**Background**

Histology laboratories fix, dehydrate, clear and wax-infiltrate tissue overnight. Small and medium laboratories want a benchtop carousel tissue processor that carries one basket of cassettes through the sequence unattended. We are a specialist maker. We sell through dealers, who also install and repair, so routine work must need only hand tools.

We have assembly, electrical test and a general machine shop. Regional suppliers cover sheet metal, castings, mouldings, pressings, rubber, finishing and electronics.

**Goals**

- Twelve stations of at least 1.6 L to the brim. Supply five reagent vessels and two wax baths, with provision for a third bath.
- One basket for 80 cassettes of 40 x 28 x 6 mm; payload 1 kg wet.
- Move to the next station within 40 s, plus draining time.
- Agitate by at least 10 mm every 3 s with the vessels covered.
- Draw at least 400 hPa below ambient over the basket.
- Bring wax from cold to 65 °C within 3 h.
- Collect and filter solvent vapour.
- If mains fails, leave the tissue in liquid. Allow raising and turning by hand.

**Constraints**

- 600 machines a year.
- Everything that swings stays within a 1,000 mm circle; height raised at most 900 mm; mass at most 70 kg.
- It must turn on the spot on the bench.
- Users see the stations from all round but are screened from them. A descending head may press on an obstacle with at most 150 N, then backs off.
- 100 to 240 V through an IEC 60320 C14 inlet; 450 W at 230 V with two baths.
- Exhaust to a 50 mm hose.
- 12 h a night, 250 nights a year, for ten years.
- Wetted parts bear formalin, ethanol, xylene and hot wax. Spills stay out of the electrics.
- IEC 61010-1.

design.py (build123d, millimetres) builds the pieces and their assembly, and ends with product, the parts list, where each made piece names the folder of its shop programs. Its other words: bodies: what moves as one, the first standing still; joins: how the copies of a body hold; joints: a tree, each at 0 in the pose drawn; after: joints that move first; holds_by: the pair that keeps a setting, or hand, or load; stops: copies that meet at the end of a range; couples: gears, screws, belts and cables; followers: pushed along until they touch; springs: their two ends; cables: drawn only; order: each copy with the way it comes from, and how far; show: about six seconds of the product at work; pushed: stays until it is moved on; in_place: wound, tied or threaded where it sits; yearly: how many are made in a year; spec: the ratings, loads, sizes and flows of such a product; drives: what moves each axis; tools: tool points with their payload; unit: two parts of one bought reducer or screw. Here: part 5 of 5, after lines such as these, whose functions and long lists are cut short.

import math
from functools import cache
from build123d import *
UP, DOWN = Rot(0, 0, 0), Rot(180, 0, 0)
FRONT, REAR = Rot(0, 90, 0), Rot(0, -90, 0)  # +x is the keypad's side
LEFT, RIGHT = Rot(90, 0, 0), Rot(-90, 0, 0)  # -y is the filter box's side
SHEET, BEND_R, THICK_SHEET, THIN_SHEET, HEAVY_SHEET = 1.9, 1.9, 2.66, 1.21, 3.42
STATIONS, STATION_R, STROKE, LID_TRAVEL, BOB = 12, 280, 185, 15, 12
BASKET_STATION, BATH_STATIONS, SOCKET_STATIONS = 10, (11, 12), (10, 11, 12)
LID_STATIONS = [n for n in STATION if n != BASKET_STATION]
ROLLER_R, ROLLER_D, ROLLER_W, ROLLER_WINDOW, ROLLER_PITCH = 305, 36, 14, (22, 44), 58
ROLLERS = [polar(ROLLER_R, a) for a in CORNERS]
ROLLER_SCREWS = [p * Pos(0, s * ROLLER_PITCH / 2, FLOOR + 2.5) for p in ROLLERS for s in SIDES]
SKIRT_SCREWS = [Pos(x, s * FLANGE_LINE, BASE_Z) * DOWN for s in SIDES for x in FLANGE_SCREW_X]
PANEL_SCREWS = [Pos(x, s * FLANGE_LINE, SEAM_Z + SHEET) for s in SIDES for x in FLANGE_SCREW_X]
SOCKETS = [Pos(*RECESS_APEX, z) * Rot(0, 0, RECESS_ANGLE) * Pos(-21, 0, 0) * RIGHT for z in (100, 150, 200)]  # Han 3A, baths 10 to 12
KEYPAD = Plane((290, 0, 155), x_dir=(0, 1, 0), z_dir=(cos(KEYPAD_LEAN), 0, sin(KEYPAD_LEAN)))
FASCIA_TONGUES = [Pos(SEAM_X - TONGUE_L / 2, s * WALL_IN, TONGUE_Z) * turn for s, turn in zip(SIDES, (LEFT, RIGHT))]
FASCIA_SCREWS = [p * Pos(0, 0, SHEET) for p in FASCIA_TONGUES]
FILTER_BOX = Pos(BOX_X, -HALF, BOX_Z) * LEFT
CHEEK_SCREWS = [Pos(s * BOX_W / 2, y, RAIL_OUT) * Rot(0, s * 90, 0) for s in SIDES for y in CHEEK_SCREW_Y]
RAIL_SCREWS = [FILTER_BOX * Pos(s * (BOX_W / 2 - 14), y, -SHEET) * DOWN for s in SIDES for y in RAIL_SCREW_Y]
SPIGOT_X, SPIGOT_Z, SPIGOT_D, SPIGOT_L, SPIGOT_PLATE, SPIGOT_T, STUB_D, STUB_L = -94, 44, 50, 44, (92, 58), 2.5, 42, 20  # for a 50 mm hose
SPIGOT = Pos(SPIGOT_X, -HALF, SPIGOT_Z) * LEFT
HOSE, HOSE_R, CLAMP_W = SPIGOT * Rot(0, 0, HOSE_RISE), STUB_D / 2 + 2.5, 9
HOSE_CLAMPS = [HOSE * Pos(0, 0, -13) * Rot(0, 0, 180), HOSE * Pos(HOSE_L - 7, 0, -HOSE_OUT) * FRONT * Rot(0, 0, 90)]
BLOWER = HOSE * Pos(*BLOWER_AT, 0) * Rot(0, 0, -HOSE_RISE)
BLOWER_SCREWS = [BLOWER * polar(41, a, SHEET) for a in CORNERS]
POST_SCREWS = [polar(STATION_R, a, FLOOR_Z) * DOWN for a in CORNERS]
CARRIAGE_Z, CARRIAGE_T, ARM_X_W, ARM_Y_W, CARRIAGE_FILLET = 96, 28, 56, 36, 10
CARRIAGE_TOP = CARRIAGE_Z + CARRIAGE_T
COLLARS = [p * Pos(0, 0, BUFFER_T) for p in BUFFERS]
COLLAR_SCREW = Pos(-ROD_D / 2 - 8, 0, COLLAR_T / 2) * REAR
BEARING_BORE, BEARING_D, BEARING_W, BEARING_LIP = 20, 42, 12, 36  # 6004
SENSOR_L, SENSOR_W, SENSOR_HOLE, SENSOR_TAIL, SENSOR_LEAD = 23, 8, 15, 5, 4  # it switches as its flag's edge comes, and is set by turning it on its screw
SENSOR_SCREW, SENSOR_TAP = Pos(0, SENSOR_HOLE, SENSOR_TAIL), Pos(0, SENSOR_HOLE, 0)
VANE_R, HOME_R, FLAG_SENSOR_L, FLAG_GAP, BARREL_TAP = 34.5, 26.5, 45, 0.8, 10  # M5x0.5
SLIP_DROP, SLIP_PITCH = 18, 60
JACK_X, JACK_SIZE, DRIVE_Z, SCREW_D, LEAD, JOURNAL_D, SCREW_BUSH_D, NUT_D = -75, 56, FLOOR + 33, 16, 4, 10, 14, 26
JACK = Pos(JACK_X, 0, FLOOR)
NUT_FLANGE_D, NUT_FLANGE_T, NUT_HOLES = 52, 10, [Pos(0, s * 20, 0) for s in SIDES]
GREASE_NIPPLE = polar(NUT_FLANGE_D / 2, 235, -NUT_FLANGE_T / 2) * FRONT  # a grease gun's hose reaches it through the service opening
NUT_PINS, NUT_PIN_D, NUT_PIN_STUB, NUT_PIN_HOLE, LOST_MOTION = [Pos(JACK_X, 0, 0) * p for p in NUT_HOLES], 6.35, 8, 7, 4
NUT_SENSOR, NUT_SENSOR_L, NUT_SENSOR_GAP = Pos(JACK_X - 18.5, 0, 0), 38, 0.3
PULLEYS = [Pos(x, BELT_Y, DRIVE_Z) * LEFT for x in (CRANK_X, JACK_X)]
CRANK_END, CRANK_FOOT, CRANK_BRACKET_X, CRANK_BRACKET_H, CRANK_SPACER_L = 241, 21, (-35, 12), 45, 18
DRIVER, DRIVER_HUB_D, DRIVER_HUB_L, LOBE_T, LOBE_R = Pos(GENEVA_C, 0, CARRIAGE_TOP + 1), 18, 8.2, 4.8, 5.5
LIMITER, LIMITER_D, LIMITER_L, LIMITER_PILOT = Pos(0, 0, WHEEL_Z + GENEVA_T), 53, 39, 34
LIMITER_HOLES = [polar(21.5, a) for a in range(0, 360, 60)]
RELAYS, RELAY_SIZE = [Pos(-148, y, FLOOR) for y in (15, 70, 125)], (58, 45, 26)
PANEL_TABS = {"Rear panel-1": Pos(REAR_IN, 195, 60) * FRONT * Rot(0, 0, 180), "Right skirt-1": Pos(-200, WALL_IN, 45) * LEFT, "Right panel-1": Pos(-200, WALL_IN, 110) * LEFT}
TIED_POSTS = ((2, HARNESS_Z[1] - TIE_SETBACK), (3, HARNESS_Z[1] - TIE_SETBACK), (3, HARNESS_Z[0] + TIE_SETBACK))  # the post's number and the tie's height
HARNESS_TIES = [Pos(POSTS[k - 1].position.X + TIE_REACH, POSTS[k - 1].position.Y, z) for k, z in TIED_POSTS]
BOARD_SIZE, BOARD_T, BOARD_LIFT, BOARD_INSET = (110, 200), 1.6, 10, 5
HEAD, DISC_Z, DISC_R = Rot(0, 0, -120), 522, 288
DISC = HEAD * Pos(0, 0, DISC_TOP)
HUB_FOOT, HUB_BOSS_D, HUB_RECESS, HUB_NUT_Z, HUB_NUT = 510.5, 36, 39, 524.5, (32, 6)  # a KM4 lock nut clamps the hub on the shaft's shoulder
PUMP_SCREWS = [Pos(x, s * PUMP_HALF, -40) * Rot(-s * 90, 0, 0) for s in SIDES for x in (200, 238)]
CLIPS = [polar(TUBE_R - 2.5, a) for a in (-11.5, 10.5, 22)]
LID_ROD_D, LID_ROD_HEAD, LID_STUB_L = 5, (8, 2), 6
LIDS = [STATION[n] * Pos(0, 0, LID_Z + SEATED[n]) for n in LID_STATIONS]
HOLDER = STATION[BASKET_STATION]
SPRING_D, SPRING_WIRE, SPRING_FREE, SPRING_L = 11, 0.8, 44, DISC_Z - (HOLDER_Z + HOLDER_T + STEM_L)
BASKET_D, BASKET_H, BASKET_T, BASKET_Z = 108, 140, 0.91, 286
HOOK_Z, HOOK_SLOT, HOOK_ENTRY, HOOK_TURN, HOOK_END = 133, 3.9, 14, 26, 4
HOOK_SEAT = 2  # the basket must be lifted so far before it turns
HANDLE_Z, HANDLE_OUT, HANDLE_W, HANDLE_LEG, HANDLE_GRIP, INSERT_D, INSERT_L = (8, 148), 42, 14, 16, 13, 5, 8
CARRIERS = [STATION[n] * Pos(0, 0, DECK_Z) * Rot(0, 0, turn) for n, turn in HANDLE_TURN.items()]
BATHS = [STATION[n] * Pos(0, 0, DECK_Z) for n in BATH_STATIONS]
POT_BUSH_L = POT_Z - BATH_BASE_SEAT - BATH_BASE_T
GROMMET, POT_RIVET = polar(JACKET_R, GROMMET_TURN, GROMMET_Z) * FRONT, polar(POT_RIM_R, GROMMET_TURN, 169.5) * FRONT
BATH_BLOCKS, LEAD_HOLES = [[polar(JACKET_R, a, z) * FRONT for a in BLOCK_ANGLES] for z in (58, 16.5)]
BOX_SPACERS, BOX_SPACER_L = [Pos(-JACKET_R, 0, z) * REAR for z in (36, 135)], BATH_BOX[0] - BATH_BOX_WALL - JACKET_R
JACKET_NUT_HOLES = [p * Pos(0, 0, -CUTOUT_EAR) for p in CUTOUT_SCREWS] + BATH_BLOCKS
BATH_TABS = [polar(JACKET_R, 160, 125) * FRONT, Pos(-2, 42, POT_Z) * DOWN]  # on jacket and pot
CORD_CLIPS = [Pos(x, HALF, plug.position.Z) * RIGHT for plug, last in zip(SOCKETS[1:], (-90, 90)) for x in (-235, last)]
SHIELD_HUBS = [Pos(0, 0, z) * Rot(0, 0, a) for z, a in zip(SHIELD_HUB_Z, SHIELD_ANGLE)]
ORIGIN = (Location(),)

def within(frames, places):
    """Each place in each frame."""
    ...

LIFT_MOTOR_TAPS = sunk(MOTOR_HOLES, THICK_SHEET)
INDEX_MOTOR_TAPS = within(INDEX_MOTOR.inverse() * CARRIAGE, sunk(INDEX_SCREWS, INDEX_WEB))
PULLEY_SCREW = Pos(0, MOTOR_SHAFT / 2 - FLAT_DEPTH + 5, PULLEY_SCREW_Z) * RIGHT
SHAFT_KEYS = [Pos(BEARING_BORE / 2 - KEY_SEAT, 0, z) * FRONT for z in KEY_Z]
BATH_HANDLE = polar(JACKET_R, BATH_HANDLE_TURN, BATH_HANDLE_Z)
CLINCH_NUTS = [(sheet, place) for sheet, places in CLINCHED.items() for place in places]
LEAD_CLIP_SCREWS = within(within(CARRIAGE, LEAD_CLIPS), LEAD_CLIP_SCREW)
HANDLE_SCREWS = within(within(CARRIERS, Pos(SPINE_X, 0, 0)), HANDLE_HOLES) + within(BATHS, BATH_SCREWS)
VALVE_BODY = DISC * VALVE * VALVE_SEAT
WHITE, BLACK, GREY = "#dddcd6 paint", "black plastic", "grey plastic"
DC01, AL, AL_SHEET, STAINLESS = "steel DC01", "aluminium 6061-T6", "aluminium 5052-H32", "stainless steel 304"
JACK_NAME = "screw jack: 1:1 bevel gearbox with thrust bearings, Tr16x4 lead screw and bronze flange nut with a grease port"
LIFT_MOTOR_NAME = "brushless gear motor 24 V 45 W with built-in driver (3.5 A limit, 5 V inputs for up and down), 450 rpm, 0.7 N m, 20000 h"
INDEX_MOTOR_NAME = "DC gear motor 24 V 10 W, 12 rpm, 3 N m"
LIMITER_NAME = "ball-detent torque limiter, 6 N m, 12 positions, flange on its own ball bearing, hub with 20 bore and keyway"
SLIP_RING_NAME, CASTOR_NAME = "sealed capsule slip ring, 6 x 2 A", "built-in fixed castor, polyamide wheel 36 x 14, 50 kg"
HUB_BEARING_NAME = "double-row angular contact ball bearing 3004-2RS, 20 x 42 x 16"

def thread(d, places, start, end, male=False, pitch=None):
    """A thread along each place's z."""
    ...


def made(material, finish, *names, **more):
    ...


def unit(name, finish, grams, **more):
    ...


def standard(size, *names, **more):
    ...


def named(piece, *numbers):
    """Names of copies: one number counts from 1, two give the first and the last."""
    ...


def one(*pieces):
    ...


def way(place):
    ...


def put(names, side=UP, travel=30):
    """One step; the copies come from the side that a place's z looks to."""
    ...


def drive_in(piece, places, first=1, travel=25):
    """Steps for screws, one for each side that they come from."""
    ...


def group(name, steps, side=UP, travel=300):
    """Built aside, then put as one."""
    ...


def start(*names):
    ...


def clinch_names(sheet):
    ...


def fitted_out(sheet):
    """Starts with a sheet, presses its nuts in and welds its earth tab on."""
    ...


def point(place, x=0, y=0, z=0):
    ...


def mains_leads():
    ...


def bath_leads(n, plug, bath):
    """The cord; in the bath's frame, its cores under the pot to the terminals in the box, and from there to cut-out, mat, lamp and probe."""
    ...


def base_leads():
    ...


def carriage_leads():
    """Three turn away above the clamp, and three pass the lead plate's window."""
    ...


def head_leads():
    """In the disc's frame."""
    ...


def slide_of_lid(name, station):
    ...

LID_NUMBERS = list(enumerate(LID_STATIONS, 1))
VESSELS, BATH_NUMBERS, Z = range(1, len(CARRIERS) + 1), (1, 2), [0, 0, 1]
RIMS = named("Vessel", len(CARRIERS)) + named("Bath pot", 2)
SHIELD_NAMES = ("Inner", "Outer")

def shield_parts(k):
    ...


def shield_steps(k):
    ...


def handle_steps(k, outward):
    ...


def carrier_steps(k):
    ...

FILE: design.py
def bath_steps(k):
    """The pot comes with seal, mat and probe on it, and is wired through the open foot and in the box before these are shut."""
    place, handle, pair, three = BATHS[k - 1], len(CARRIERS) + k, (2 * k - 1, 2 * k), (3 * k - 2, 3 * k)
    blocks = within(place, BATH_BLOCKS)
    pot = [start(f"Bath pot-{k}"), put([f"Bath earth tab-{pair[1]}", *named("Pot bush", *three)], DOWN), put(f"Pot rivet-{k}", place * POT_RIVET), put(f"Pot seal-{k}", DOWN, 170),
           put(f"Heater mat-{k}", DOWN, 140), put(f"Bath probe-{k}", place * REAR)]
    jacket = [start(f"Bath jacket-{k}"), put(f"Bath earth tab-{pair[0]}", place * BATH_TABS[0]), *drive_in("Jacket nut", within(place, within(JACKET_NUT_HOLES, DOWN)), 4 * k - 3),
              *handle_steps(handle, place * BATH_HANDLE * FRONT), put(named("Handle screw", 2 * handle - 1, 2 * handle), place * BATH_HANDLE * REAR),
              put(named("Jacket screw", *pair), place * FRONT), put([*named("Box spacer", *pair), f"Box gasket-{k}"], place * REAR)]
    return group(f"bath {k}", [*jacket, *group(f"pot {k}", pot, UP, 180), put(f"Cord grommet-{k}", place * GROMMET),
                               *[step for piece in ("Jacket bush", "Bath terminals", "Bath terminal screw") for step in drive_in(piece, blocks, pair[0])],
                               *group(f"cut-out {k}", [start(f"Thermal cut-out-{k}"), put(f"Gap pad-{k}", place * FRONT)], place * REAR, 30),
                               put(named("Cut-out screw", *pair), place * REAR), put(f"Bath base-{k}", DOWN), put(named("Pot screw", *three), DOWN),
                               *group(f"box {k}", [start(f"Bath box-{k}"), put(f"Bath lamp-{k}", place * REAR)], place * REAR, 60), put(named("Bath box screw", *pair), place * REAR)], UP, 250)


def lid_steps(k):
    return group(f"lid {k}", [start(f"Lid plate-{k}"), put(f"Lid seal-{k}"), put(f"Lid bush-{k}", DOWN), put(f"Lid nut-{k}"), put(f"Lid rod-{k}", DOWN, 110)], DOWN, 120)


BASE_STEPS = [
    start("Floor plate-1"), put(named("Castor housing", 4) + named("Castor wheel", 4), UP, 50), *drive_in("Castor screw", ROLLER_SCREWS),
    put(named("Deck post", 4)), *drive_in("Post screw", POST_SCREWS), put(named("Guide rod", 2)), put(named("Rod washer", 2), DOWN), put(named("Rod screw", 2), DOWN),
    *group("column", [start("Sensor column-1"), put(named("Lift sensor", 3), REAR), put(named("Lift sensor screw", 3), FRONT)], UP, 30), put("Column screw-1", DOWN),
    put(named("Stop collar", 2), UP, 440), *drive_in("Collar screw", within(COLLARS[:2], COLLAR_SCREW)), put(named("Buffer", 2), UP, 440),
    put(one("Jack case", "Jack input", "Lift screw", "Lift nut"), UP, 80), put(named("Jack screw", 4)), put("Grease nipple-1", GREASE_NIPPLE),
    *group("lift motor", [start("Motor bracket-1"), put(one("Lift motor", "Lift motor shaft"), RIGHT, 60), put(named("Motor screw", 4), LEFT)], UP, 80), put(named("Bracket screw", 2)),
    put(one("Motor pulley", "Jack pulley"), LEFT, 40), put(named("Pulley screw", 2)), {"put": ["Belt-1"], "in_place": "wound"}, put("Coupling-1", LEFT), put("Crank rod-1", LEFT), put(named("Coupling screw", 2)),
    *group("crank bracket", [start("Crank bracket-1"), put("Crank bush-2", LEFT)], LEFT, 30), put([*named("Crank bracket screw", 2), "Crank sensor spacer-1"]), put("Position sensor-2"), put("Sensor screw-2"),
    *group("left skirt", [*fitted_out("Left skirt-1"), put("Crank bush-1", LEFT)], LEFT, 30), *group("right skirt", fitted_out("Right skirt-1"), RIGHT, 30), *drive_in("Skirt screw", SKIRT_SCREWS)]
CARRIAGE_STEPS = [
    start("Carriage-1"), put(named("Slide bush", 2), DOWN, 50), put("Lift flag-1", FRONT), *[put([f"Bearing outer ring-{k}", f"Bearing inner ring-{k}"]) for k in (1, 2)],
    put(named("Retaining washer", 2)), put(named("Retaining screw", 2)), put(one("Index motor", "Index motor shaft"), DOWN, 50), put(named("Index motor screw", 4)),
    put("Position sensor-1"), put("Sensor screw-1"), put("Nut sensor-1", UP, 45), put("Sensor nut-1"), *drive_in("Lead clip", LEAD_CLIP_SCREWS), *drive_in("Lead clip screw", LEAD_CLIP_SCREWS),
    *group("lead plate", [start("Lead plate-1"), put(named("Loop clamp nut", 2), REAR, 8), put("Loop clamp-1", FRONT), put(named("Loop clamp screw", 2), FRONT)], FRONT, 30), put(named("Lead plate screw", 2), FRONT),
    *group("driver", [start("Geneva driver-1"), put("Geneva pin-1")], UP, 30), put("Driver screw-1", LEFT),
    *group("shaft", [start("Shaft-1"), put(one("Key", "Limiter key"), SHAFT_KEYS[0]), put(one("Limiter hub", "Limiter flange"), DOWN, 110), put("Geneva wheel-1", DOWN, 80), put(named("Wheel screw", 6), DOWN),
                     put("Flag spacer-2", DOWN, 70), put("Home flag-1", DOWN, 70), put("Flag spacer-1", DOWN, 70)], UP, 80),
    put("Lock spacer-1", DOWN), put("Shaft nut-1", DOWN), put(named("Slip ring spacer", 2), DOWN), put(one("Slip ring", "Slip ring rotor"), DOWN), put(named("Slip ring screw", 2), DOWN),
    put(named("Flag sensor", 2), DOWN, 50), put(named("Sensor nut", 2, 3), DOWN), put(named("Nut spring", 2), DOWN)]
UNHOOK = {"path": [[0, 0, -0.1], [0, 0, -30]], "lead": 0.1 * 360 / HOOK_TURN, "at": list(HOLDER.position)}  # with the hanger out of its seats, the basket turns and comes off
HOLDER_STEPS = [
    start("Holder rod-1"), put("Hanger-1", DOWN), {"group": "basket", "steps": [start("Basket wall-1"), put("Basket floor-1", DOWN)]},
    {"put": ["@basket"], **UNHOOK, "aside": {name: [0, 0, -HOOK_SEAT - 0.3] for name in one("Holder rod", "Hanger")}}, put("Holder clip-1", HOLDER * REAR),
    *group("holder lid", [start("Holder lid-1"), put("Holder seal-1", DOWN), put("Rod seal-1"), put("Holder stem-1"), put("Hose elbow-1")], UP, 100), put("Holder spring-1", UP, 40)]
HEAD_STEPS = [
    *fitted_out("Top disc-1"), put(named("Disc rib", 2)), put("Valve bracket-1"), put(named("Rib screw", 10)), put("Vent valve-1", VALVE_BODY * DOWN), put("Valve nut-1", VALVE_BODY, 12), put("Hose tee-1", VALVE_BODY, 8),
    *group("pump", [start("Pump box-1"), put("Vacuum pump-1", DISC * REAR, 100), *drive_in("Pump screw", within(DISC, PUMP_SCREWS))], UP, 70), put(named("Pump box screw", 4)),
    put("Head terminals-1"), put("Terminal screw-1"), put("Tube grommet-1"), put(one("Right foam", "Left foam") + named("Tube clip", len(CLIPS))), put("Line filter-1"),
    put("Guard collar-1", DOWN), put(named("Guard washer", 6), DOWN), put(named("Guard screw", 6), DOWN),
    *[step for k, _ in LID_NUMBERS for step in lid_steps(k)], put(named("Rod nut", len(LIDS))), *group("holder", HOLDER_STEPS, DOWN, 130), put("Holder nut-1")]

product = {
    "name": "Carousel tissue processor with vacuum and fume control",
    "yearly": 600,
    "pieces": {
        **made(AL_SHEET, "aluminium", "Floor plate", "Deck upstand"),
        **made(DC01, WHITE, "Left skirt", "Right skirt", "Left panel", "Right panel", "Rear panel", "Socket recess", "Recess gusset", "Service cover", "Filter box", "Filter cover", "Drum"),
        **made(DC01, "zinc steel", "Filter rail", "Filter holder", "Motor bracket", "Crank bracket", "Battery strap", "Drum lid", "Home flag", "Lead plate", "Loop guide"),
        **made("galvanised steel DX51D", "#a9b8c2 paint", "Top disc", "Disc rib"),
        **made("ABS", "#dddcd6 plastic", "Fascia", "Fascia block", "Fascia tongue", "Fascia foot"),
        **made("PP", "#dddcd6 plastic", "Spigot"),
        **made("PBT-GF30 V0", "#dddcd6 plastic", "Bath box", "Bath base"),
        **made("phenolic laminate", "#232326 plastic", "Deck"),
        **made("PA6", "white plastic", "Locator"),
        **made("PTFE", "white plastic", "Holder stem"),
        **made("rubber NBR", "black rubber", "Drum rim", "Buffer"),
        **made("rubber FKM", "#33353b rubber", "Lid seal", "Holder seal"),
        **made("rubber FKM", "dark grey rubber", "Pot seal"),  # 55 Shore A
        **made("foam", "#4a4944 rubber", "Right foam", "Left foam", "Filter pad", "Filter gasket"),
        **made("felt", "grey felt", "Drag ring"),
        **made(AL, "aluminium", "Deck post", "Bath post", "Stop collar", "Stop tube", "Sensor column", "Top plate", "Carriage", "Coupling", "Disc hub", "Holder lid", "Shield hub", "Lock spacer", "Flag spacer", "Hub spacer"),
        **made("hardened shaft steel", "steel", "Guide rod"),
        **made("phosphor bronze", "bronze", "Shaft bush", "Slide bush", "Screw bush"),
        **made("alloy steel 42CrMo4", "blackened steel", "Geneva wheel", "Geneva driver"),
        **made("free-cutting steel 11SMnPb30", "zinc steel", "Crank rod"),
        **made(STAINLESS, "stainless steel", "Shaft", "Pump box", "Valve bracket", "Hanger", "Holder rod", "Holder spring", "Inner arm", "Outer arm"),
        **made(STAINLESS, "stainless steel", "Carrier band", "Spring band", "Carrier strap", "Carrier spine", "Carrier stay"),
        **made(STAINLESS, "stainless steel", "Lid rod", threads=thread(3, ORIGIN, 0, LID_STUB_L, True)),
        **made(STAINLESS, "#77767b paint", "Lid plate"),  # the grey is a PTFE coat
        **made("stainless steel 303", "stainless steel", "Nut pin", threads=thread(4, ORIGIN, 0, -NUT_PIN_STUB, True)),
        **made("spring steel", "steel", "Nut spring"),
        **made("brass C360", "nickel", "Lid bush"),
        **made("brass C360", "brass", "Centre post", "Post cap"),
        **made(AL_SHEET, "aluminium", "Basket wall", "Basket floor", "Vessel"),
        **made(AL_SHEET, WHITE, "Bath jacket"),
        **made(AL_SHEET, "dark grey paint", "Bath pot"),  # the grey is a PTFE coat
        **made("bakelite", BLACK, "Handle"),
        **made("acrylic", "clear", "Inner shield", "Outer shield", "Grip", "Guard collar"),
        **made("FR4", "green plastic", "Control board"),
        "Castor housing": unit(CASTOR_NAME, "zinc steel", 45),
        "Castor wheel": unit(CASTOR_NAME, "white plastic", 15),
        "Jack case": unit(JACK_NAME, "aluminium", 520),
        "Jack input": unit(JACK_NAME, "steel", 19),
        "Lift screw": unit(JACK_NAME, "steel", 560),
        "Lift nut": unit(JACK_NAME, "bronze", 245, threads=thread(4, NUT_HOLES, 0, -NUT_FLANGE_T) + thread(6, [GREASE_NIPPLE], 0, -7)),
        "Grease nipple": unit("grease nipple DIN 71412 A M6", "zinc steel", 2, threads=thread(6, ORIGIN, 0, -5.5, True)),
        "Lift motor": unit(LIFT_MOTOR_NAME, "blackened steel", 780, threads=thread(4, LIFT_MOTOR_TAPS, 0, -8)),
        "Lift motor shaft": unit(LIFT_MOTOR_NAME, "steel", 24),
        "Index motor": unit(INDEX_MOTOR_NAME, "blackened steel", 320, threads=thread(3, INDEX_MOTOR_TAPS, 0, -8)),
        "Index motor shaft": unit(INDEX_MOTOR_NAME, "steel", 8),
        "Limiter hub": unit(LIMITER_NAME, "blackened steel", 200),
        "Limiter flange": unit(LIMITER_NAME, "steel", 110, threads=thread(4, LIMITER_HOLES, 0, 8)),
        "Motor pulley": unit("timing pulley T5, 16 teeth, bore 8", "aluminium", 22, threads=thread(4, [PULLEY_SCREW], 0.5, -4.5)),
        "Jack pulley": unit("timing pulley T5, 32 teeth, bore 8", "aluminium", 75, threads=thread(4, [PULLEY_SCREW], 0.5, -4.5)),
        "Belt": unit("toothed belt T5-410, 10 wide, polyurethane", "black rubber", 10, material="TPU"),
        "Crank bush": unit("snap bushing for a 12 mm hole, nylon", "white plastic", 1, material="PA6"),
        "Lead bush": unit("snap bushing for an 8 mm hole, nylon", "white plastic", 0.3, material="PA6"),
        "Jacket bush": unit("snap bushing for a 12 mm hole in thin sheet, heat-stabilised nylon", BLACK, 0.3, material="PA6"),
        "Wiper": unit("wiper ring 25 x 33 x 5, FKM", "black rubber", 3, material="rubber FKM"),
        "Slip ring": unit(SLIP_RING_NAME, BLACK, 30),
        "Slip ring rotor": unit(SLIP_RING_NAME, BLACK, 10),
        "Position sensor": unit("inductive proximity sensor 8 x 8 x 23, 24 V, 2.5 mm range", BLACK, 4),
        "Lift sensor": unit("inductive proximity sensor 8 x 8 x 23 with a tapped M3 hole, 24 V, 2.5 mm range", BLACK, 4, threads=thread(3, [SENSOR_TAP], 0, SENSOR_TAIL)),
        "Flag sensor": unit("inductive proximity sensor M5x0.5 x 45, 24 V, 1.5 mm range", "stainless steel", 6, threads=thread(5, ORIGIN, 0, FLAG_SENSOR_L, True, 0.5)),
        "Loop clamp": unit("screw-on flat cable clamp 22 x 3, nylon with a rubber pad", BLACK, 2, material="PA6"),
        "Lead clip": unit("P-clip for 3 mm cable, nylon", BLACK, 0.3, material="PA6"),
        "Nut sensor": unit("inductive proximity sensor M5x0.5 x 38, 24 V, 1.5 mm range", "stainless steel", 5, threads=thread(5, ORIGIN, 0, NUT_SENSOR_L, True, 0.5)),
        "Autotransformer": unit("toroidal autotransformer 100/120/230/240 V 500 VA with thermal fuse, potted centre with M6 insert", BLACK, 2600, threads=thread(6, ORIGIN, 0, 14)),
        "Power supply": unit("enclosed power supply 100-240 V to 24 V 6.5 A 150 W", "aluminium", 480),
        "Heater relay": unit("solid-state relay 24 V in, 240 V 10 A, with finger guard", BLACK, 90),
        "Mains terminal block": unit("touch-proof distribution block for L, N and PE, 10 ways each, 250 V 16 A", GREY, 65),
        "Bonding pin": unit("potential equalisation pin DIN 42801, M6", "nickel", 9, threads=thread(6, ORIGIN, 0, -10, True)),
        "Earth tag": unit("ring cable lug M4 for the earth wire", "brass", 2),
        "Panel earth tab": unit("weld-on earth tab 6.3 x 0.8 with push-on terminal, steel", "steel", 2, material=DC01),
        "Bath earth tab": unit("weld-on earth tab 6.3 x 0.8 with push-on terminal, aluminium", "aluminium", 1, material=AL_SHEET),
        "Battery": unit("NiMH battery pack 19.2 V 2 Ah with fuse", BLACK, 950),
        "Mains inlet": unit("snap-in mains inlet IEC C14 with filter, two T10A fuses and switch with auxiliary contact, 250 V", BLACK, 70),
        "Voltage selector": unit("snap-in voltage selector 100/120/230/240 V 10 A", "white plastic", 12),
        "Bath socket": unit("Han 3A bulkhead housing with 5-pole socket insert, 250 V 10 A", "#b9bcbc paint", 45),
        "Bath plug": unit("Han 3A hood with 5-pole plug insert and cord gland, 250 V 10 A", "#b9bcbc paint", 60),
        "Socket cap": unit("Han 3A protective cap", "dark grey plastic", 8),
        "Keypad": unit("self-adhesive membrane keypad, 15 keys with stop key", "#e8e8ec plastic", 45),
        "Display": unit("LCD module 2 x 20 characters, 5 V, with backlight", "#6fa43a plastic", 50),
        "Blower": unit("brushless radial blower 24 V 12 W", BLACK, 380, threads=thread(4, within(BLOWER.inverse(), BLOWER_SCREWS), -2 * SHEET, -10 - SHEET)),
        "Fume hose": unit("moulded hose elbow 90 degrees, 42 mm bore, FKM lined", "black rubber", 90, material="rubber FKM"),
        "Hose clamp": unit("worm-drive hose clamp DIN 3017, 32-50 x 9", "stainless steel", 22),
        "Carbon filter": unit("activated carbon filter cassette 168 x 106 x 21", "dark grey plastic", 220),
        "Knob": unit("knurled knob 20 mm with M4x8 stud", BLACK, 6, threads=thread(4, ORIGIN, 0, -8, True)),
        "Vacuum pump": unit("PTFE diaphragm vacuum pump 24 V 15 W, 6 L/min, with relief at 500 hPa, on rubber mounts", BLACK, 620, threads=thread(4, PUMP_SCREWS, -SHEET, -10)),
        "Vent valve": unit("solenoid vent valve 24 V 3 W, normally open, with plug, FKM seals", BLACK, 70, threads=thread(10, ORIGIN, 0, 14, True, 1) + thread(5, ORIGIN, 14, 7)),
        "Hose tee": unit("tee fitting M5 for 6 x 4 tube", "nickel", 9, threads=thread(5, ORIGIN, 0, -5, True)),
        "Hose elbow": unit("elbow fitting M5 for 6 x 4 tube", "nickel", 9, threads=thread(5, ORIGIN, 0, -5, True)),
        "Tube grommet": unit("rubber grommet 8 mm for a 12 mm hole", "black rubber", 1, material="rubber NBR"),
        "Line filter": unit("in-line wax trap for 6 x 4 tube", BLACK, 6),
        "Head terminals": unit("terminal strip 4 poles with suppression capacitors, 24 V 4 A", "#5a3a3c plastic", 15),
        "Tube clip": unit("self-adhesive cable tie mount with tie", "white plastic", 1),
        "Harness tie": unit("cable tie 4.8 x 160, nylon", BLACK, 1, material="PA6"),
        "Cord clip": unit("self-adhesive push-in clip for 6 mm cord", "white plastic", 1, material="PA6"),
        "Heater mat": unit("self-adhesive etched-foil silicone heater mat 230 V 150 W", "#b5482c rubber", 45, material="silicone"),
        "Bath probe": unit("self-adhesive NTC surface probe 10 k, double insulated", BLACK, 1),
        "Gap pad": unit("self-adhesive thermal gap pad 14 x 1.5, 3 W/mK", "grey rubber", 0.6, material="silicone"),
        "Bath terminals": unit("ceramic terminal block, 2 poles with a fixing hole between them, 250 V 10 A", "white plastic", 10),
        "Bath lamp": unit("snap-in neon indicator 230 V for a 6 mm hole, amber, with leads", "#7a4a14 plastic", 2, material="PA6"),
        "Box gasket": unit("self-adhesive sealing strip 4 x 2, closed-cell FKM sponge", "grey rubber", 2, material="foam"),
        "Pot bush": unit("weld-on threaded bush M4, 8 x 6, aluminium", "aluminium", 0.6, material=AL_SHEET, threads=thread(4, ORIGIN, 0, POT_BUSH_L)),
        "Thermal cut-out": unit("thermal cut-out 75 C with flange, reset button and fully insulated push-on terminals, 250 V 10 A", BLACK, 10),
        "Cord grommet": unit("strain relief bushing for 6 mm cord", "#cfcdc2 rubber", 3, material="TPE"),
        "Handle insert": unit("knurled bond-in insert M3, 5 x 8", "brass", 0.8, material="brass C360", threads=thread(3, ORIGIN, 0, -INSERT_L)),
        "Key": unit("low parallel key DIN 6885-3 A 6x4x12", "steel", 2),
        "Limiter key": unit("low parallel key DIN 6885-3 A 6x4x50", "steel", 9),
        "Hub nut": unit("slotted lock nut DIN 981 KM4, M20x1", "blackened steel", 19, threads=thread(BEARING_BORE, ORIGIN, 0, HUB_NUT[1], pitch=1)),
        "Hub bearing outer ring": unit(HUB_BEARING_NAME, "steel", 60),
        "Hub bearing inner ring": unit(HUB_BEARING_NAME, "steel", 30),
        **{name: unit("thick washer DIN 7349 M6", "zinc steel", 5) for name in ("Rod washer", "Deck washer")},
        "Retaining washer": unit("large washer ISO 7093 M4", "stainless steel", 1),
        "Arm pad": unit("polyamide washer 4.3 x 12 x 1.5, black", BLACK, 0.2, material="PA6"),
        "Slip ring spacer": unit("hexagon spacer M4x18, male and female", "zinc steel", 5, threads=thread(4, ORIGIN, 0, -6, True) + thread(4, ORIGIN, SLIP_DROP, SLIP_DROP - 9)),
        "Box spacer": unit("hexagon spacer M3x35, tapped at both ends", "zinc steel", 6, threads=thread(3, ORIGIN, 0, 8) + thread(3, ORIGIN, BOX_SPACER_L, BOX_SPACER_L - 8)),
        "Board spacer": unit("hexagon spacer M3x10, male and female", "zinc steel", 2, threads=thread(3, ORIGIN, 0, -6, True) + thread(3, ORIGIN, BOARD_LIFT, BOARD_LIFT - 7)),
        "Crank sensor spacer": unit("hexagon spacer M3x18, male and female", "zinc steel", 3, threads=thread(3, ORIGIN, 0, -6, True) + thread(3, ORIGIN, CRANK_SPACER_L, CRANK_SPACER_L - 7)),
        **standard("BEARING 6004", "Bearing outer ring", "Bearing inner ring"),
        **standard("ISO7380 M3x5", "Pump box screw", "Cut-out screw"),
        **standard("ISO7380 M3x6", "Board screw", "Jacket screw"),
        **standard("ISO7380 M3x8", "Socket screw", "Terminal screw", "Handle screw", "Bath box screw", "Bath terminal screw", "Lead clip screw"),
        **standard("ISO7380 M3x10", "Sensor screw", "Centre post screw", "Loop clamp screw"),
        **standard("ISO7380 M3x14", "Lift sensor screw"),
        **standard("ISO7380 M4x6", "Panel screw", "Rail screw"),
        **standard("ISO7380 M4x6", "Cheek screw", finish="stainless steel"),
        **standard("ISO7380 M4x6", "Rear screw", finish="blackened steel"),
        **standard("ISO7380 M4x8", "Skirt screw", "Motor screw", "Retaining screw", "Slip ring screw", "Supply screw", "Earth screw", "Strap screw", "Crank bracket screw", "Lead plate screw", "Guide screw"),
        **standard("ISO7380 M4x8", "Spigot screw", "Pump screw", "Pot screw", "Fascia screw", finish="stainless steel"),
        **standard("ISO7380 M4x10", "Blower screw", "Drum screw", "Relay screw"),
        **standard("ISO7380 M4x10", "Guard screw", finish="stainless steel"),
        **standard("ISO7380 M4x12", "Shield screw", finish="stainless steel"),
        **standard("ISO7380 M4x14", "Wheel screw"),
        **standard("ISO7380 M5x8", "Castor screw"),
        **standard("ISO7380 M5x10", "Bracket screw", "Disc screw"),
        **standard("ISO7380 M6x12", "Post cap screw"),
        **standard("ISO7380 M6x16", "Post screw", "Rod screw", "Transformer screw"),
        **standard("ISO7380 M6x20", "Deck screw"),
        **standard("ISO7380 M6x25", "Bath post screw"),
        **standard("ISO4762 M4x8", "Rib screw"),
        **standard("ISO4017 M4x8", "Lift flag"),
        **standard("ISO4762 M5x12", "Jack screw"),
        **standard("ISO4762 M5x16", "Column screw"),
        **standard("ISO10642 M3x12", "Index motor screw"),
        **standard("ISO4026 M4x4", "Arm screw"),
        **standard("ISO4026 M4x5", "Pulley screw"),
        **standard("ISO4026 M4x6", "Coupling screw", "Driver screw"),
        **standard("ISO4026 M5x8", "Collar screw"),
        **standard("INSERT M4x6", "Tongue insert"),
        **standard("ISO2338 4x16", "Fascia peg"),
        **standard("RIVET 4x1.4", "Pot rivet"),
        **standard("ISO4032 M6", "Bonding nut"),
        **standard("ISO4035 M5x0.5", "Sensor nut"),
        **standard("ISO4035 M8x1", "Lid nut"),
        **standard("ISO4035 M10x1", "Valve nut"),
        **standard("ISO4035 M20x1", "Shaft nut"),
        **standard("CLINCH M3", "Socket nut", "Jacket nut", "Loop clamp nut"),
        **standard("CLINCH M4", "Clinch nut"),
        **standard("DIN1587 M3", "Rod nut"),
        **standard("DIN1587 M6", "Holder nut"),
        **standard("ISO7089 M4", "Shield washer", "Guard washer"),
        **standard("ISO7089 M5", "Disc washer"),
        **standard("ORING 7.65x1.78", "Rod seal", material="rubber FKM"),
        **standard("ORING 16x2.5", "Post ring", material="rubber FKM"),
        **standard("DIN6799 6", "Holder clip"),
        **standard("ISO2338 5x12", "Geneva pin"),
    },
    "bodies": {
        "frame": ["Floor plate-1"],
        "carriage": [*one("Carriage", "Lift nut", "Grease nipple", "Nut sensor", "Position sensor", "Sensor screw", "Lift flag", "Index motor", "Slip ring", "Lead plate", "Loop clamp"),
                     *named("Sensor nut", 3), *named("Index motor screw", 4),
                     *[name for piece in ("Nut pin", "Nut spring", "Slide bush", "Bearing outer ring", "Retaining washer", "Retaining screw", "Flag sensor", "Slip ring spacer", "Slip ring screw",
                                          "Lead plate screw", "Loop clamp nut", "Loop clamp screw", "Lead clip", "Lead clip screw") for name in named(piece, 2)]],
        "wheel": [*one("Geneva wheel", "Limiter flange"), *named("Wheel screw", 6)],
        "head": [*one("Shaft", "Lock spacer", "Shaft nut", "Limiter hub", "Home flag", "Key", "Limiter key", "Slip ring rotor", "Disc hub", "Hub nut", "Top disc", "Right foam", "Left foam", "Pump box", "Vacuum pump",
                      "Valve bracket", "Vent valve", "Valve nut", "Hose tee", "Head terminals", "Terminal screw", "Tube grommet", "Line filter", "Holder rod", "Holder nut", "Holder clip", "Holder spring", "Hanger",
                      "Basket wall", "Basket floor", "Centre post", "Lead bush", "Post cap", "Post cap screw"),
                 *named("Hub spacer", 2), *named("Drag ring", 2), *named("Hub bearing inner ring", 2), *named("Disc washer", 6),
                 *named("Flag spacer", 2), *clinch_names("Top disc-1"), *named("Bearing inner ring", 2), *named("Disc screw", 6), *named("Disc rib", 2), *named("Rib screw", 10), *named("Pump box screw", 4), *named("Pump screw", 4),
                 "Guard collar-1", *named("Guard washer", 6), *named("Guard screw", 6),
                 *named("Tube clip", len(CLIPS)), *named("Lid rod", len(LIDS)), *named("Rod nut", len(LIDS)), *named("Centre post screw", 3)],
        "lift screw": one("Lift screw"),
        "jack input": [*one("Jack input", "Jack pulley"), "Pulley screw-2"],
        "lift motor": [*one("Lift motor shaft", "Motor pulley", "Pulley screw", "Coupling", "Crank rod"), *named("Coupling screw", 2)],
        "index driver": one("Geneva driver", "Geneva pin", "Driver screw", "Index motor shaft"),
        "inner shield": shield_parts(1),
        "outer shield": shield_parts(2),
        "holder lid": one("Holder lid", "Holder seal", "Rod seal", "Holder stem", "Hose elbow"),
        **{f"lid {n}": [f"Lid {piece}-{k}" for piece in ("plate", "seal", "bush", "nut")] for k, n in LID_NUMBERS},
        **{f"roller {k}": [f"Castor wheel-{k}"] for k in range(1, 5)},
    },
    "joins": [
        *[[piece, "Rear panel-1", "weld"] for piece in ("Socket recess-1", *named("Recess gusset", 2))],  # spot welds and TIG tacks
        *[[f"Clinch nut-{k}", sheet, "press"] for k, (sheet, _) in enumerate(CLINCH_NUTS, 1)], *[[piece, "Socket recess-1", "press"] for piece in named("Socket nut", 6)],
        *[[f"Panel earth tab-{k}", sheet, "weld"] for k, sheet in enumerate(PANEL_TABS, 1)], ["Socket cap-1", "Bath socket-1", "snap"],
        *[[piece, "Rear panel-1", "snap"] for piece in one("Mains inlet", "Voltage selector")],
        *[[f"Bath plug-{k}", f"Bath socket-{k + 1}", "snap"] for k in BATH_NUMBERS],
        *[[piece, "Fascia-1", "glue"] for piece in (*named("Fascia block", 2), *one("Fascia foot", "Keypad", "Display"))],
        *[join for k in (1, 2) for join in ([f"Fascia peg-{k}", f"Fascia block-{k}", "glue"], [f"Fascia tongue-{k}", f"Fascia block-{k}", "glue"], [f"Tongue insert-{k}", f"Fascia tongue-{k}", "press"])],
        *[[f"Loop clamp nut-{k}", sheet, "press"] for k, sheet in enumerate(2 * ["Lead plate-1"] + 2 * ["Loop guide-1"], 1)],
        ["Filter pad-1", "Filter cover-1", "glue"], ["Filter gasket-1", "Filter holder-1", "glue"],
        ["Fume hose-1", "Spigot-1", "press"], ["Fume hose-1", "Blower-1", "press"], *[[piece, "Fume hose-1", "clamp"] for piece in named("Hose clamp", 2)],
        ["Crank bush-1", "Left skirt-1", "snap"], ["Crank bush-2", "Crank bracket-1", "snap"], ["Lead bush-1", "Centre post-1", "snap"],
        *[[piece, "Deck-1", "glue"] for piece in (*named("Locator", STATIONS), *one("Deck upstand", "Bath post"))],  # bedded in silicone, which seals the deck
        ["Drum rim-1", "Drum lid-1", "glue"], *[[piece, "Right panel-1", "glue"] for piece in named("Cord clip", len(CORD_CLIPS))],
        *[[f"Buffer-{k}", f"Stop collar-{k}", "glue"] for k in range(1, 5)],
        *[[f"Harness tie-{k}", f"Deck post-{post}", "tie"] for k, (post, _) in enumerate(TIED_POSTS, 1)],
        *[[piece, "Top plate-1", "press"] for piece in one("Shaft bush", "Screw bush", "Wiper")],
        *[[piece, "Carriage-1", "press"] for piece in named("Slide bush", 2)], ["Carriage-1", "Lift nut-1", "rests"], ["Geneva pin-1", "Geneva driver-1", "press"], ["Slip ring rotor-1", "Shaft-1", "glue"],
        *[[piece, "Top disc-1", "glue"] for piece in (*one("Right foam", "Left foam"), *named("Tube clip", len(CLIPS)))], ["Tube grommet-1", "Top disc-1", "snap"],
        ["Line filter-1", "Left foam-1", "rests"],  # its two tubes keep it there
        *[[f"Lid seal-{k}", f"Lid plate-{k}", "overmould"] for k, _ in LID_NUMBERS],
        ["Holder seal-1", "Holder lid-1", "glue"], ["Holder stem-1", "Holder lid-1", "press"], ["Basket floor-1", "Basket wall-1", "weld"], ["Hanger-1", "Holder rod-1", "weld"], ["Basket wall-1", "Hanger-1", "rests"],
        *[[f"Handle insert-{k + 1}", f"Handle-{k // 2 + 1}", "glue"] for k in range(len(HANDLE_SCREWS))],
        *[[upright, f"{band}-{k}", "weld"] for k in VESSELS for upright in (f"Carrier spine-{k}", *named("Carrier stay", 2 * k - 1, 2 * k)) for band in ("Carrier band", "Spring band")],
        *[join for k in VESSELS for join in ([f"Carrier strap-{k}", f"Carrier band-{k}", "weld"], [f"Carrier band-{k}", "Deck-1", "rests"], [f"Vessel-{k}", f"Spring band-{k}", "snap"])],
        *[join for k in BATH_NUMBERS for join in ([f"Heater mat-{k}", f"Bath pot-{k}", "glue"], [f"Bath probe-{k}", f"Bath pot-{k}", "glue"], [f"Gap pad-{k}", f"Thermal cut-out-{k}", "glue"],
                                                  [f"Bath earth tab-{2 * k - 1}", f"Bath jacket-{k}", "weld"], [f"Bath earth tab-{2 * k}", f"Bath pot-{k}", "weld"],
                                                  *[[piece, f"Bath pot-{k}", "weld"] for piece in named("Pot bush", 3 * k - 2, 3 * k)],  # stud welds
                                                  *[[piece, f"Bath jacket-{k}", "press"] for piece in named("Jacket nut", 4 * k - 3, 4 * k)],
                                                  *[[piece, f"Bath jacket-{k}", "snap"] for piece in (f"Cord grommet-{k}", *named("Jacket bush", 2 * k - 1, 2 * k))],
                                                  [f"Box gasket-{k}", f"Bath jacket-{k}", "glue"], [f"Bath lamp-{k}", f"Bath box-{k}", "snap"], [f"Bath base-{k}", "Deck-1", "rests"])],
        *[join for k in (1, 2) for join in ([f"Hub bearing outer ring-{k}", f"Shield hub-{k}", "press"], [f"Drag ring-{k}", f"Hub spacer-{k}", "glue"],
                                            [f"Grip-{k}", f"{SHIELD_NAMES[k - 1]} shield-1", "glue"])],
    ],
    "joints": [
        {"name": "lift", "type": "slide", "on": "frame", "moves": "carriage", "at": [0, 0, CARRIAGE_Z], "axis": Z, "range": [0, STROKE]},
        {"name": "index", "type": "hinge", "on": "carriage", "moves": "wheel", "at": [0, 0, CARRIAGE_TOP], "axis": [0, 0, -1], "after": {"lift": STROKE}},
        {"name": "hand turn", "type": "hinge", "on": "wheel", "moves": "head", "at": list(LIMITER.position), "axis": [0, 0, -1], "after": {"lift": STROKE}, "holds_by": one("Limiter hub", "Limiter flange")},
        {"name": "index driver", "type": "hinge", "on": "carriage", "moves": "index driver", "at": list(DRIVER.position), "axis": Z, "after": {"lift": STROKE}},
        {"name": "lift screw", "type": "hinge", "on": "frame", "moves": "lift screw", "at": list(JACK.position), "axis": Z},
        {"name": "jack input", "type": "hinge", "on": "frame", "moves": "jack input", "at": list(PULLEYS[1].position), "axis": [0, 1, 0]},
        {"name": "lift motor", "type": "hinge", "on": "frame", "moves": "lift motor", "at": list(PULLEYS[0].position), "axis": [0, 1, 0]},
        *[{"name": name, "type": "hinge", "on": "head", "moves": name, "at": list(p.position), "axis": Z, "holds_by": [f"Drag ring-{k}", f"Shield hub-{k}"]}
          for k, (name, p) in enumerate(zip(("inner shield", "outer shield"), SHIELD_HUBS), 1)],
        slide_of_lid("holder lid", BASKET_STATION),
        *[slide_of_lid(f"lid {n}", n) for n in LID_STATIONS],
        *[{"name": f"roller {k}", "type": "hinge", "on": "frame", "moves": f"roller {k}", "at": list((p * Pos(0, 0, ROLLER_D / 2)).position), "axis": way(p * FRONT)} for k, p in enumerate(ROLLERS, 1)],
    ],
    "stops": [{"joint": "lift", "at": at, "between": ["Slide bush-1", buffer]} for at, buffer in ((0, "Buffer-1"), (STROKE, "Buffer-3"))],  # sensors end the stroke 0.5 before them
    "couples": [
        {"follows": "lift screw", "drive": "lift", "ratio": -360 / LEAD, "between": ["Lift screw-1", "Lift nut-1"], "unit": True},
        {"follows": "jack input", "drive": "lift screw", "ratio": 1, "between": ["Jack input-1", "Lift screw-1"], "unit": True},
        {"follows": "lift motor", "drive": "jack input", "between": ["Motor pulley-1", "Jack pulley-1"], "belt": "Belt-1"},
    ],
    "followers": [
        {"joint": "index", "between": ["Geneva wheel-1", "Geneva pin-1"], "pushed": True},
        {"joint": "inner shield", "between": ["Grip-1", "Outer shield-1"], "pushed": True},  # one shield takes the other along by its grip
        {"joint": "holder lid", "between": ["Holder seal-1", *RIMS], "toward": -1},
        *[{"joint": f"lid {n}", "between": [f"Lid seal-{k}", *RIMS], "toward": -1} for k, n in LID_NUMBERS],
    ],
    "springs": [{"copy": "Holder spring-1", "from": ["holder lid", list((HOLDER * Pos(0, 0, DISC_Z - SPRING_L)).position)], "to": ["head", list((HOLDER * Pos(0, 0, DISC_Z)).position)]}],
    "drives": [
        {"joint": "lift", "by": one("Lift motor", "Lift motor shaft"), "rated": 600, "peak": 850, "speed": 15},  # peak at the driver's 3.5 A; the screw locks itself
        {"joint": "index driver", "by": one("Index motor", "Index motor shaft"), "rated": 3, "peak": 5.5, "speed": 72},  # the limiter lets 6 N m through to the head
    ],
    "tools": [{"on": "Basket floor-1", "at": list((HOLDER * Pos(0, 0, BASKET_Z)).position), "payload_kg": 1}],

    # Mains, 100 to 240 V, 10 A fuses: inlet > L and N of the terminal block > 24 V supply. L > selector > autotransformer, whose common goes to N; its 230 V, 2 A > one solid-state relay
    #   for each of three bath sockets > the cord's brown core > mains terminals > cut-out > heater, 0.65 A > mains terminals > blue core > socket > N. A neon lamp lies across the terminals.
    # Earth: inlet > its own screw in the floor plate, and > PE of the terminal block > each of the three sockets > cord > pot > jacket. From PE also to the tabs on rear panel, right skirt
    #   and right panel, to the supply's case, and to its 0 V, so that a fault into the low-voltage side blows a fuse.
    # 24 V, 6.5 A from the supply, or 19 V from the battery when mains fails. The battery's relay has its coil fed through the mains switch, so off is off, and the controller
    # lets it drop once the basket is down in a station, or under 16 V. The charger gives 85 mA at 20.8 V and 30 mA when full.
    #   lift motor, 2.5 A (3.5 A limit): its own driver, with a control lead for up and down; index motor, 0.6 A (1.1 A limit): a bridge driver
    #   both are fed through the relay that the keypad's stop key or the crank sensor drops
    #   pump 0.7 A and vent valve 0.13 A: a transistor each, by the travelling loop, the slip ring and the hollow shaft
    #   blower, 0.5 A, the three heater relays, the stop and battery relays and the buzzer: a transistor each
    #   low, bob and high sensors on the column; step, home, station and nut sensors by the travelling loop: an input each
    #   wired past the controller: no lowering unless the nut and station sensors see their metal, and no indexing unless the high sensor does
    # 5 V, 0.2 A from the board's converter: controller, display, keypad, and the baths' probes on three clamped analogue inputs. 3 V from a coin cell: the clock.
    "cables": mains_leads() + base_leads() + carriage_leads() + head_leads() + [lead for bath in zip(BATH_STATIONS, SOCKETS[1:], BATHS) for lead in bath_leads(*bath)],
    "order": [
        {"group": "base", "steps": BASE_STEPS}, start("@base"),
        *group("carriage", CARRIAGE_STEPS, UP, 470), put(named("Nut pin", 2), UP, 50),
        *group("loop guide", [start("Loop guide-1"), put(named("Loop clamp nut", 3, 4), FRONT, 8), put("Loop clamp-2", REAR), put(named("Loop clamp screw", 3, 4), REAR)], FRONT, 30), put(named("Guide screw", 2)),
        put(named("Buffer", 3, 4), UP, 190), put(named("Stop collar", 3, 4), UP, 190), *drive_in("Collar screw", within(COLLARS[2:], COLLAR_SCREW), 3), put(named("Stop tube", 2), UP, 165),
        *group("top plate", [start("Top plate-1"), put(one("Shaft bush", "Screw bush"), DOWN), put("Wiper-1")], UP, 60), put(named("Rod washer", 3, 4)), put(named("Rod screw", 3, 4) + ["Column screw-2"]),
        put([*one("Power supply", "Mains terminal block", "Earth tag", "Battery", "Autotransformer"), *named("Heater relay", len(RELAYS)), *named("Board spacer", 6)], UP, 80), put(one("Battery strap", "Control board"), UP, 80),
        put([*named("Supply screw", 2), *named("Relay screw", 8), "Earth screw-1", *named("Strap screw", 2), *named("Board screw", 6)], UP, 40), put("Transformer screw-1", DOWN),
        *group("left side", [start("Left panel-1"), *[step for k in (1, 2) for step in group(f"rail {k}", fitted_out(f"Filter rail-{k}"), LEFT, 30)], *drive_in("Rail screw", RAIL_SCREWS),
                             put("Filter holder-1", LEFT), *group("filter box", fitted_out("Filter box-1"), LEFT, 60), *drive_in("Cheek screw", within(FILTER_BOX, CHEEK_SCREWS))]),
        *group("right side", [*fitted_out("Right panel-1"), put(named("Cord clip", len(CORD_CLIPS)), RIGHT)], UP, 280), *drive_in("Panel screw", PANEL_SCREWS),
        *group("fascia", [start("Fascia-1"), put([*named("Fascia block", 2), "Fascia foot-1"], REAR), put(named("Fascia peg", 2) + named("Fascia tongue", 2), REAR), *drive_in("Tongue insert", FASCIA_TONGUES),
                          put("Keypad-1", KEYPAD.location), put("Display-1", KEYPAD.location * DOWN)], FRONT, 150), *drive_in("Fascia screw", FASCIA_SCREWS),
        *group("blower", [start("Fume hose-1"), *drive_in("Hose clamp", HOSE_CLAMPS), put("Blower-1", HOSE * FRONT)], RIGHT, 20),
        put(named("Blower screw", 4), LEFT, 60), put("Spigot-1", LEFT), put(named("Spigot screw", 2), LEFT),
        put("Filter gasket-1", LEFT, 60), put("Carbon filter-1", LEFT, 60), put("Carbon filter-2", LEFT, 60), *group("filter cover", [start("Filter cover-1"), put("Filter pad-1", RIGHT)], LEFT, 30), put(named("Knob", 2), LEFT),
        *group("rear", [*fitted_out("Rear panel-1"), *group("recess", [start("Socket recess-1"), put(named("Socket nut", 6), SOCKETS[0] * DOWN, 8)], FRONT, 30), put(named("Recess gusset", 2), FRONT),
                        put(one("Mains inlet", "Voltage selector", "Bonding pin"), REAR, 40), put("Bonding nut-1", FRONT), put(named("Bath socket", 3), SOCKETS[0], 15), put(named("Socket screw", 6), SOCKETS[0])]),
        put("Service cover-1", REAR), put(named("Rear screw", 14), REAR), put([*named("Bath plug", 2), "Socket cap-1"], SOCKETS[0]), {"put": named("Harness tie", len(HARNESS_TIES)), "in_place": "tied"},
        *group("deck", [start("Deck-1"), put(one("Deck upstand", "Bath post")), put("Deck washer-5", DOWN), put("Bath post screw-1", DOWN), put("Post ring-1")]),
        put(named("Deck washer", 4)), put(named("Deck screw", 4)), put(named("Locator", STATIONS)),
        put("Drum-1", UP, 280), put("Drum lid-1"), put(named("Drum screw", 3)), put("Drum rim-1", UP, 40),
        *[step for k in VESSELS for step in carrier_steps(k)], *[step for k in BATH_NUMBERS for step in bath_steps(k)],
        put("Disc hub-1"), put("Hub nut-1"), *group("head", HEAD_STEPS), put(named("Disc washer", 6)), put(named("Disc screw", 6)), put("Centre post-1"), put(named("Centre post screw", 3)), put("Lead bush-1", HEAD * FRONT),
        *shield_steps(1), *shield_steps(2), put("Post cap-1"), put("Post cap screw-1"),
    ],
    "show": [
        {"move": {"lift": STROKE}, "seconds": 1.5},
        {"move": {"index driver": 5 * 360}, "seconds": 3, "steady": True},
        {"move": {"lift": 0}, "seconds": 1.5},
        {"move": {"lift": BOB}, "seconds": 0.4}, {"move": {"lift": 0}, "seconds": 0.4},
        {"move": {"outer shield": -180}, "seconds": 1.2},
    ],
    "spec": {"grams": 61000, "volts": 230, "watts": 450, "hot": {heater: 70 for heater in named("Heater mat", 2)},  # wax at 65 C
             "flows": [{"of": "air", "bar": 0.003, "in": list(point(BLOWER, z=-10)), "out": list(point(SPIGOT, z=SPIGOT_L - 5)), "bore": 30}]},
}
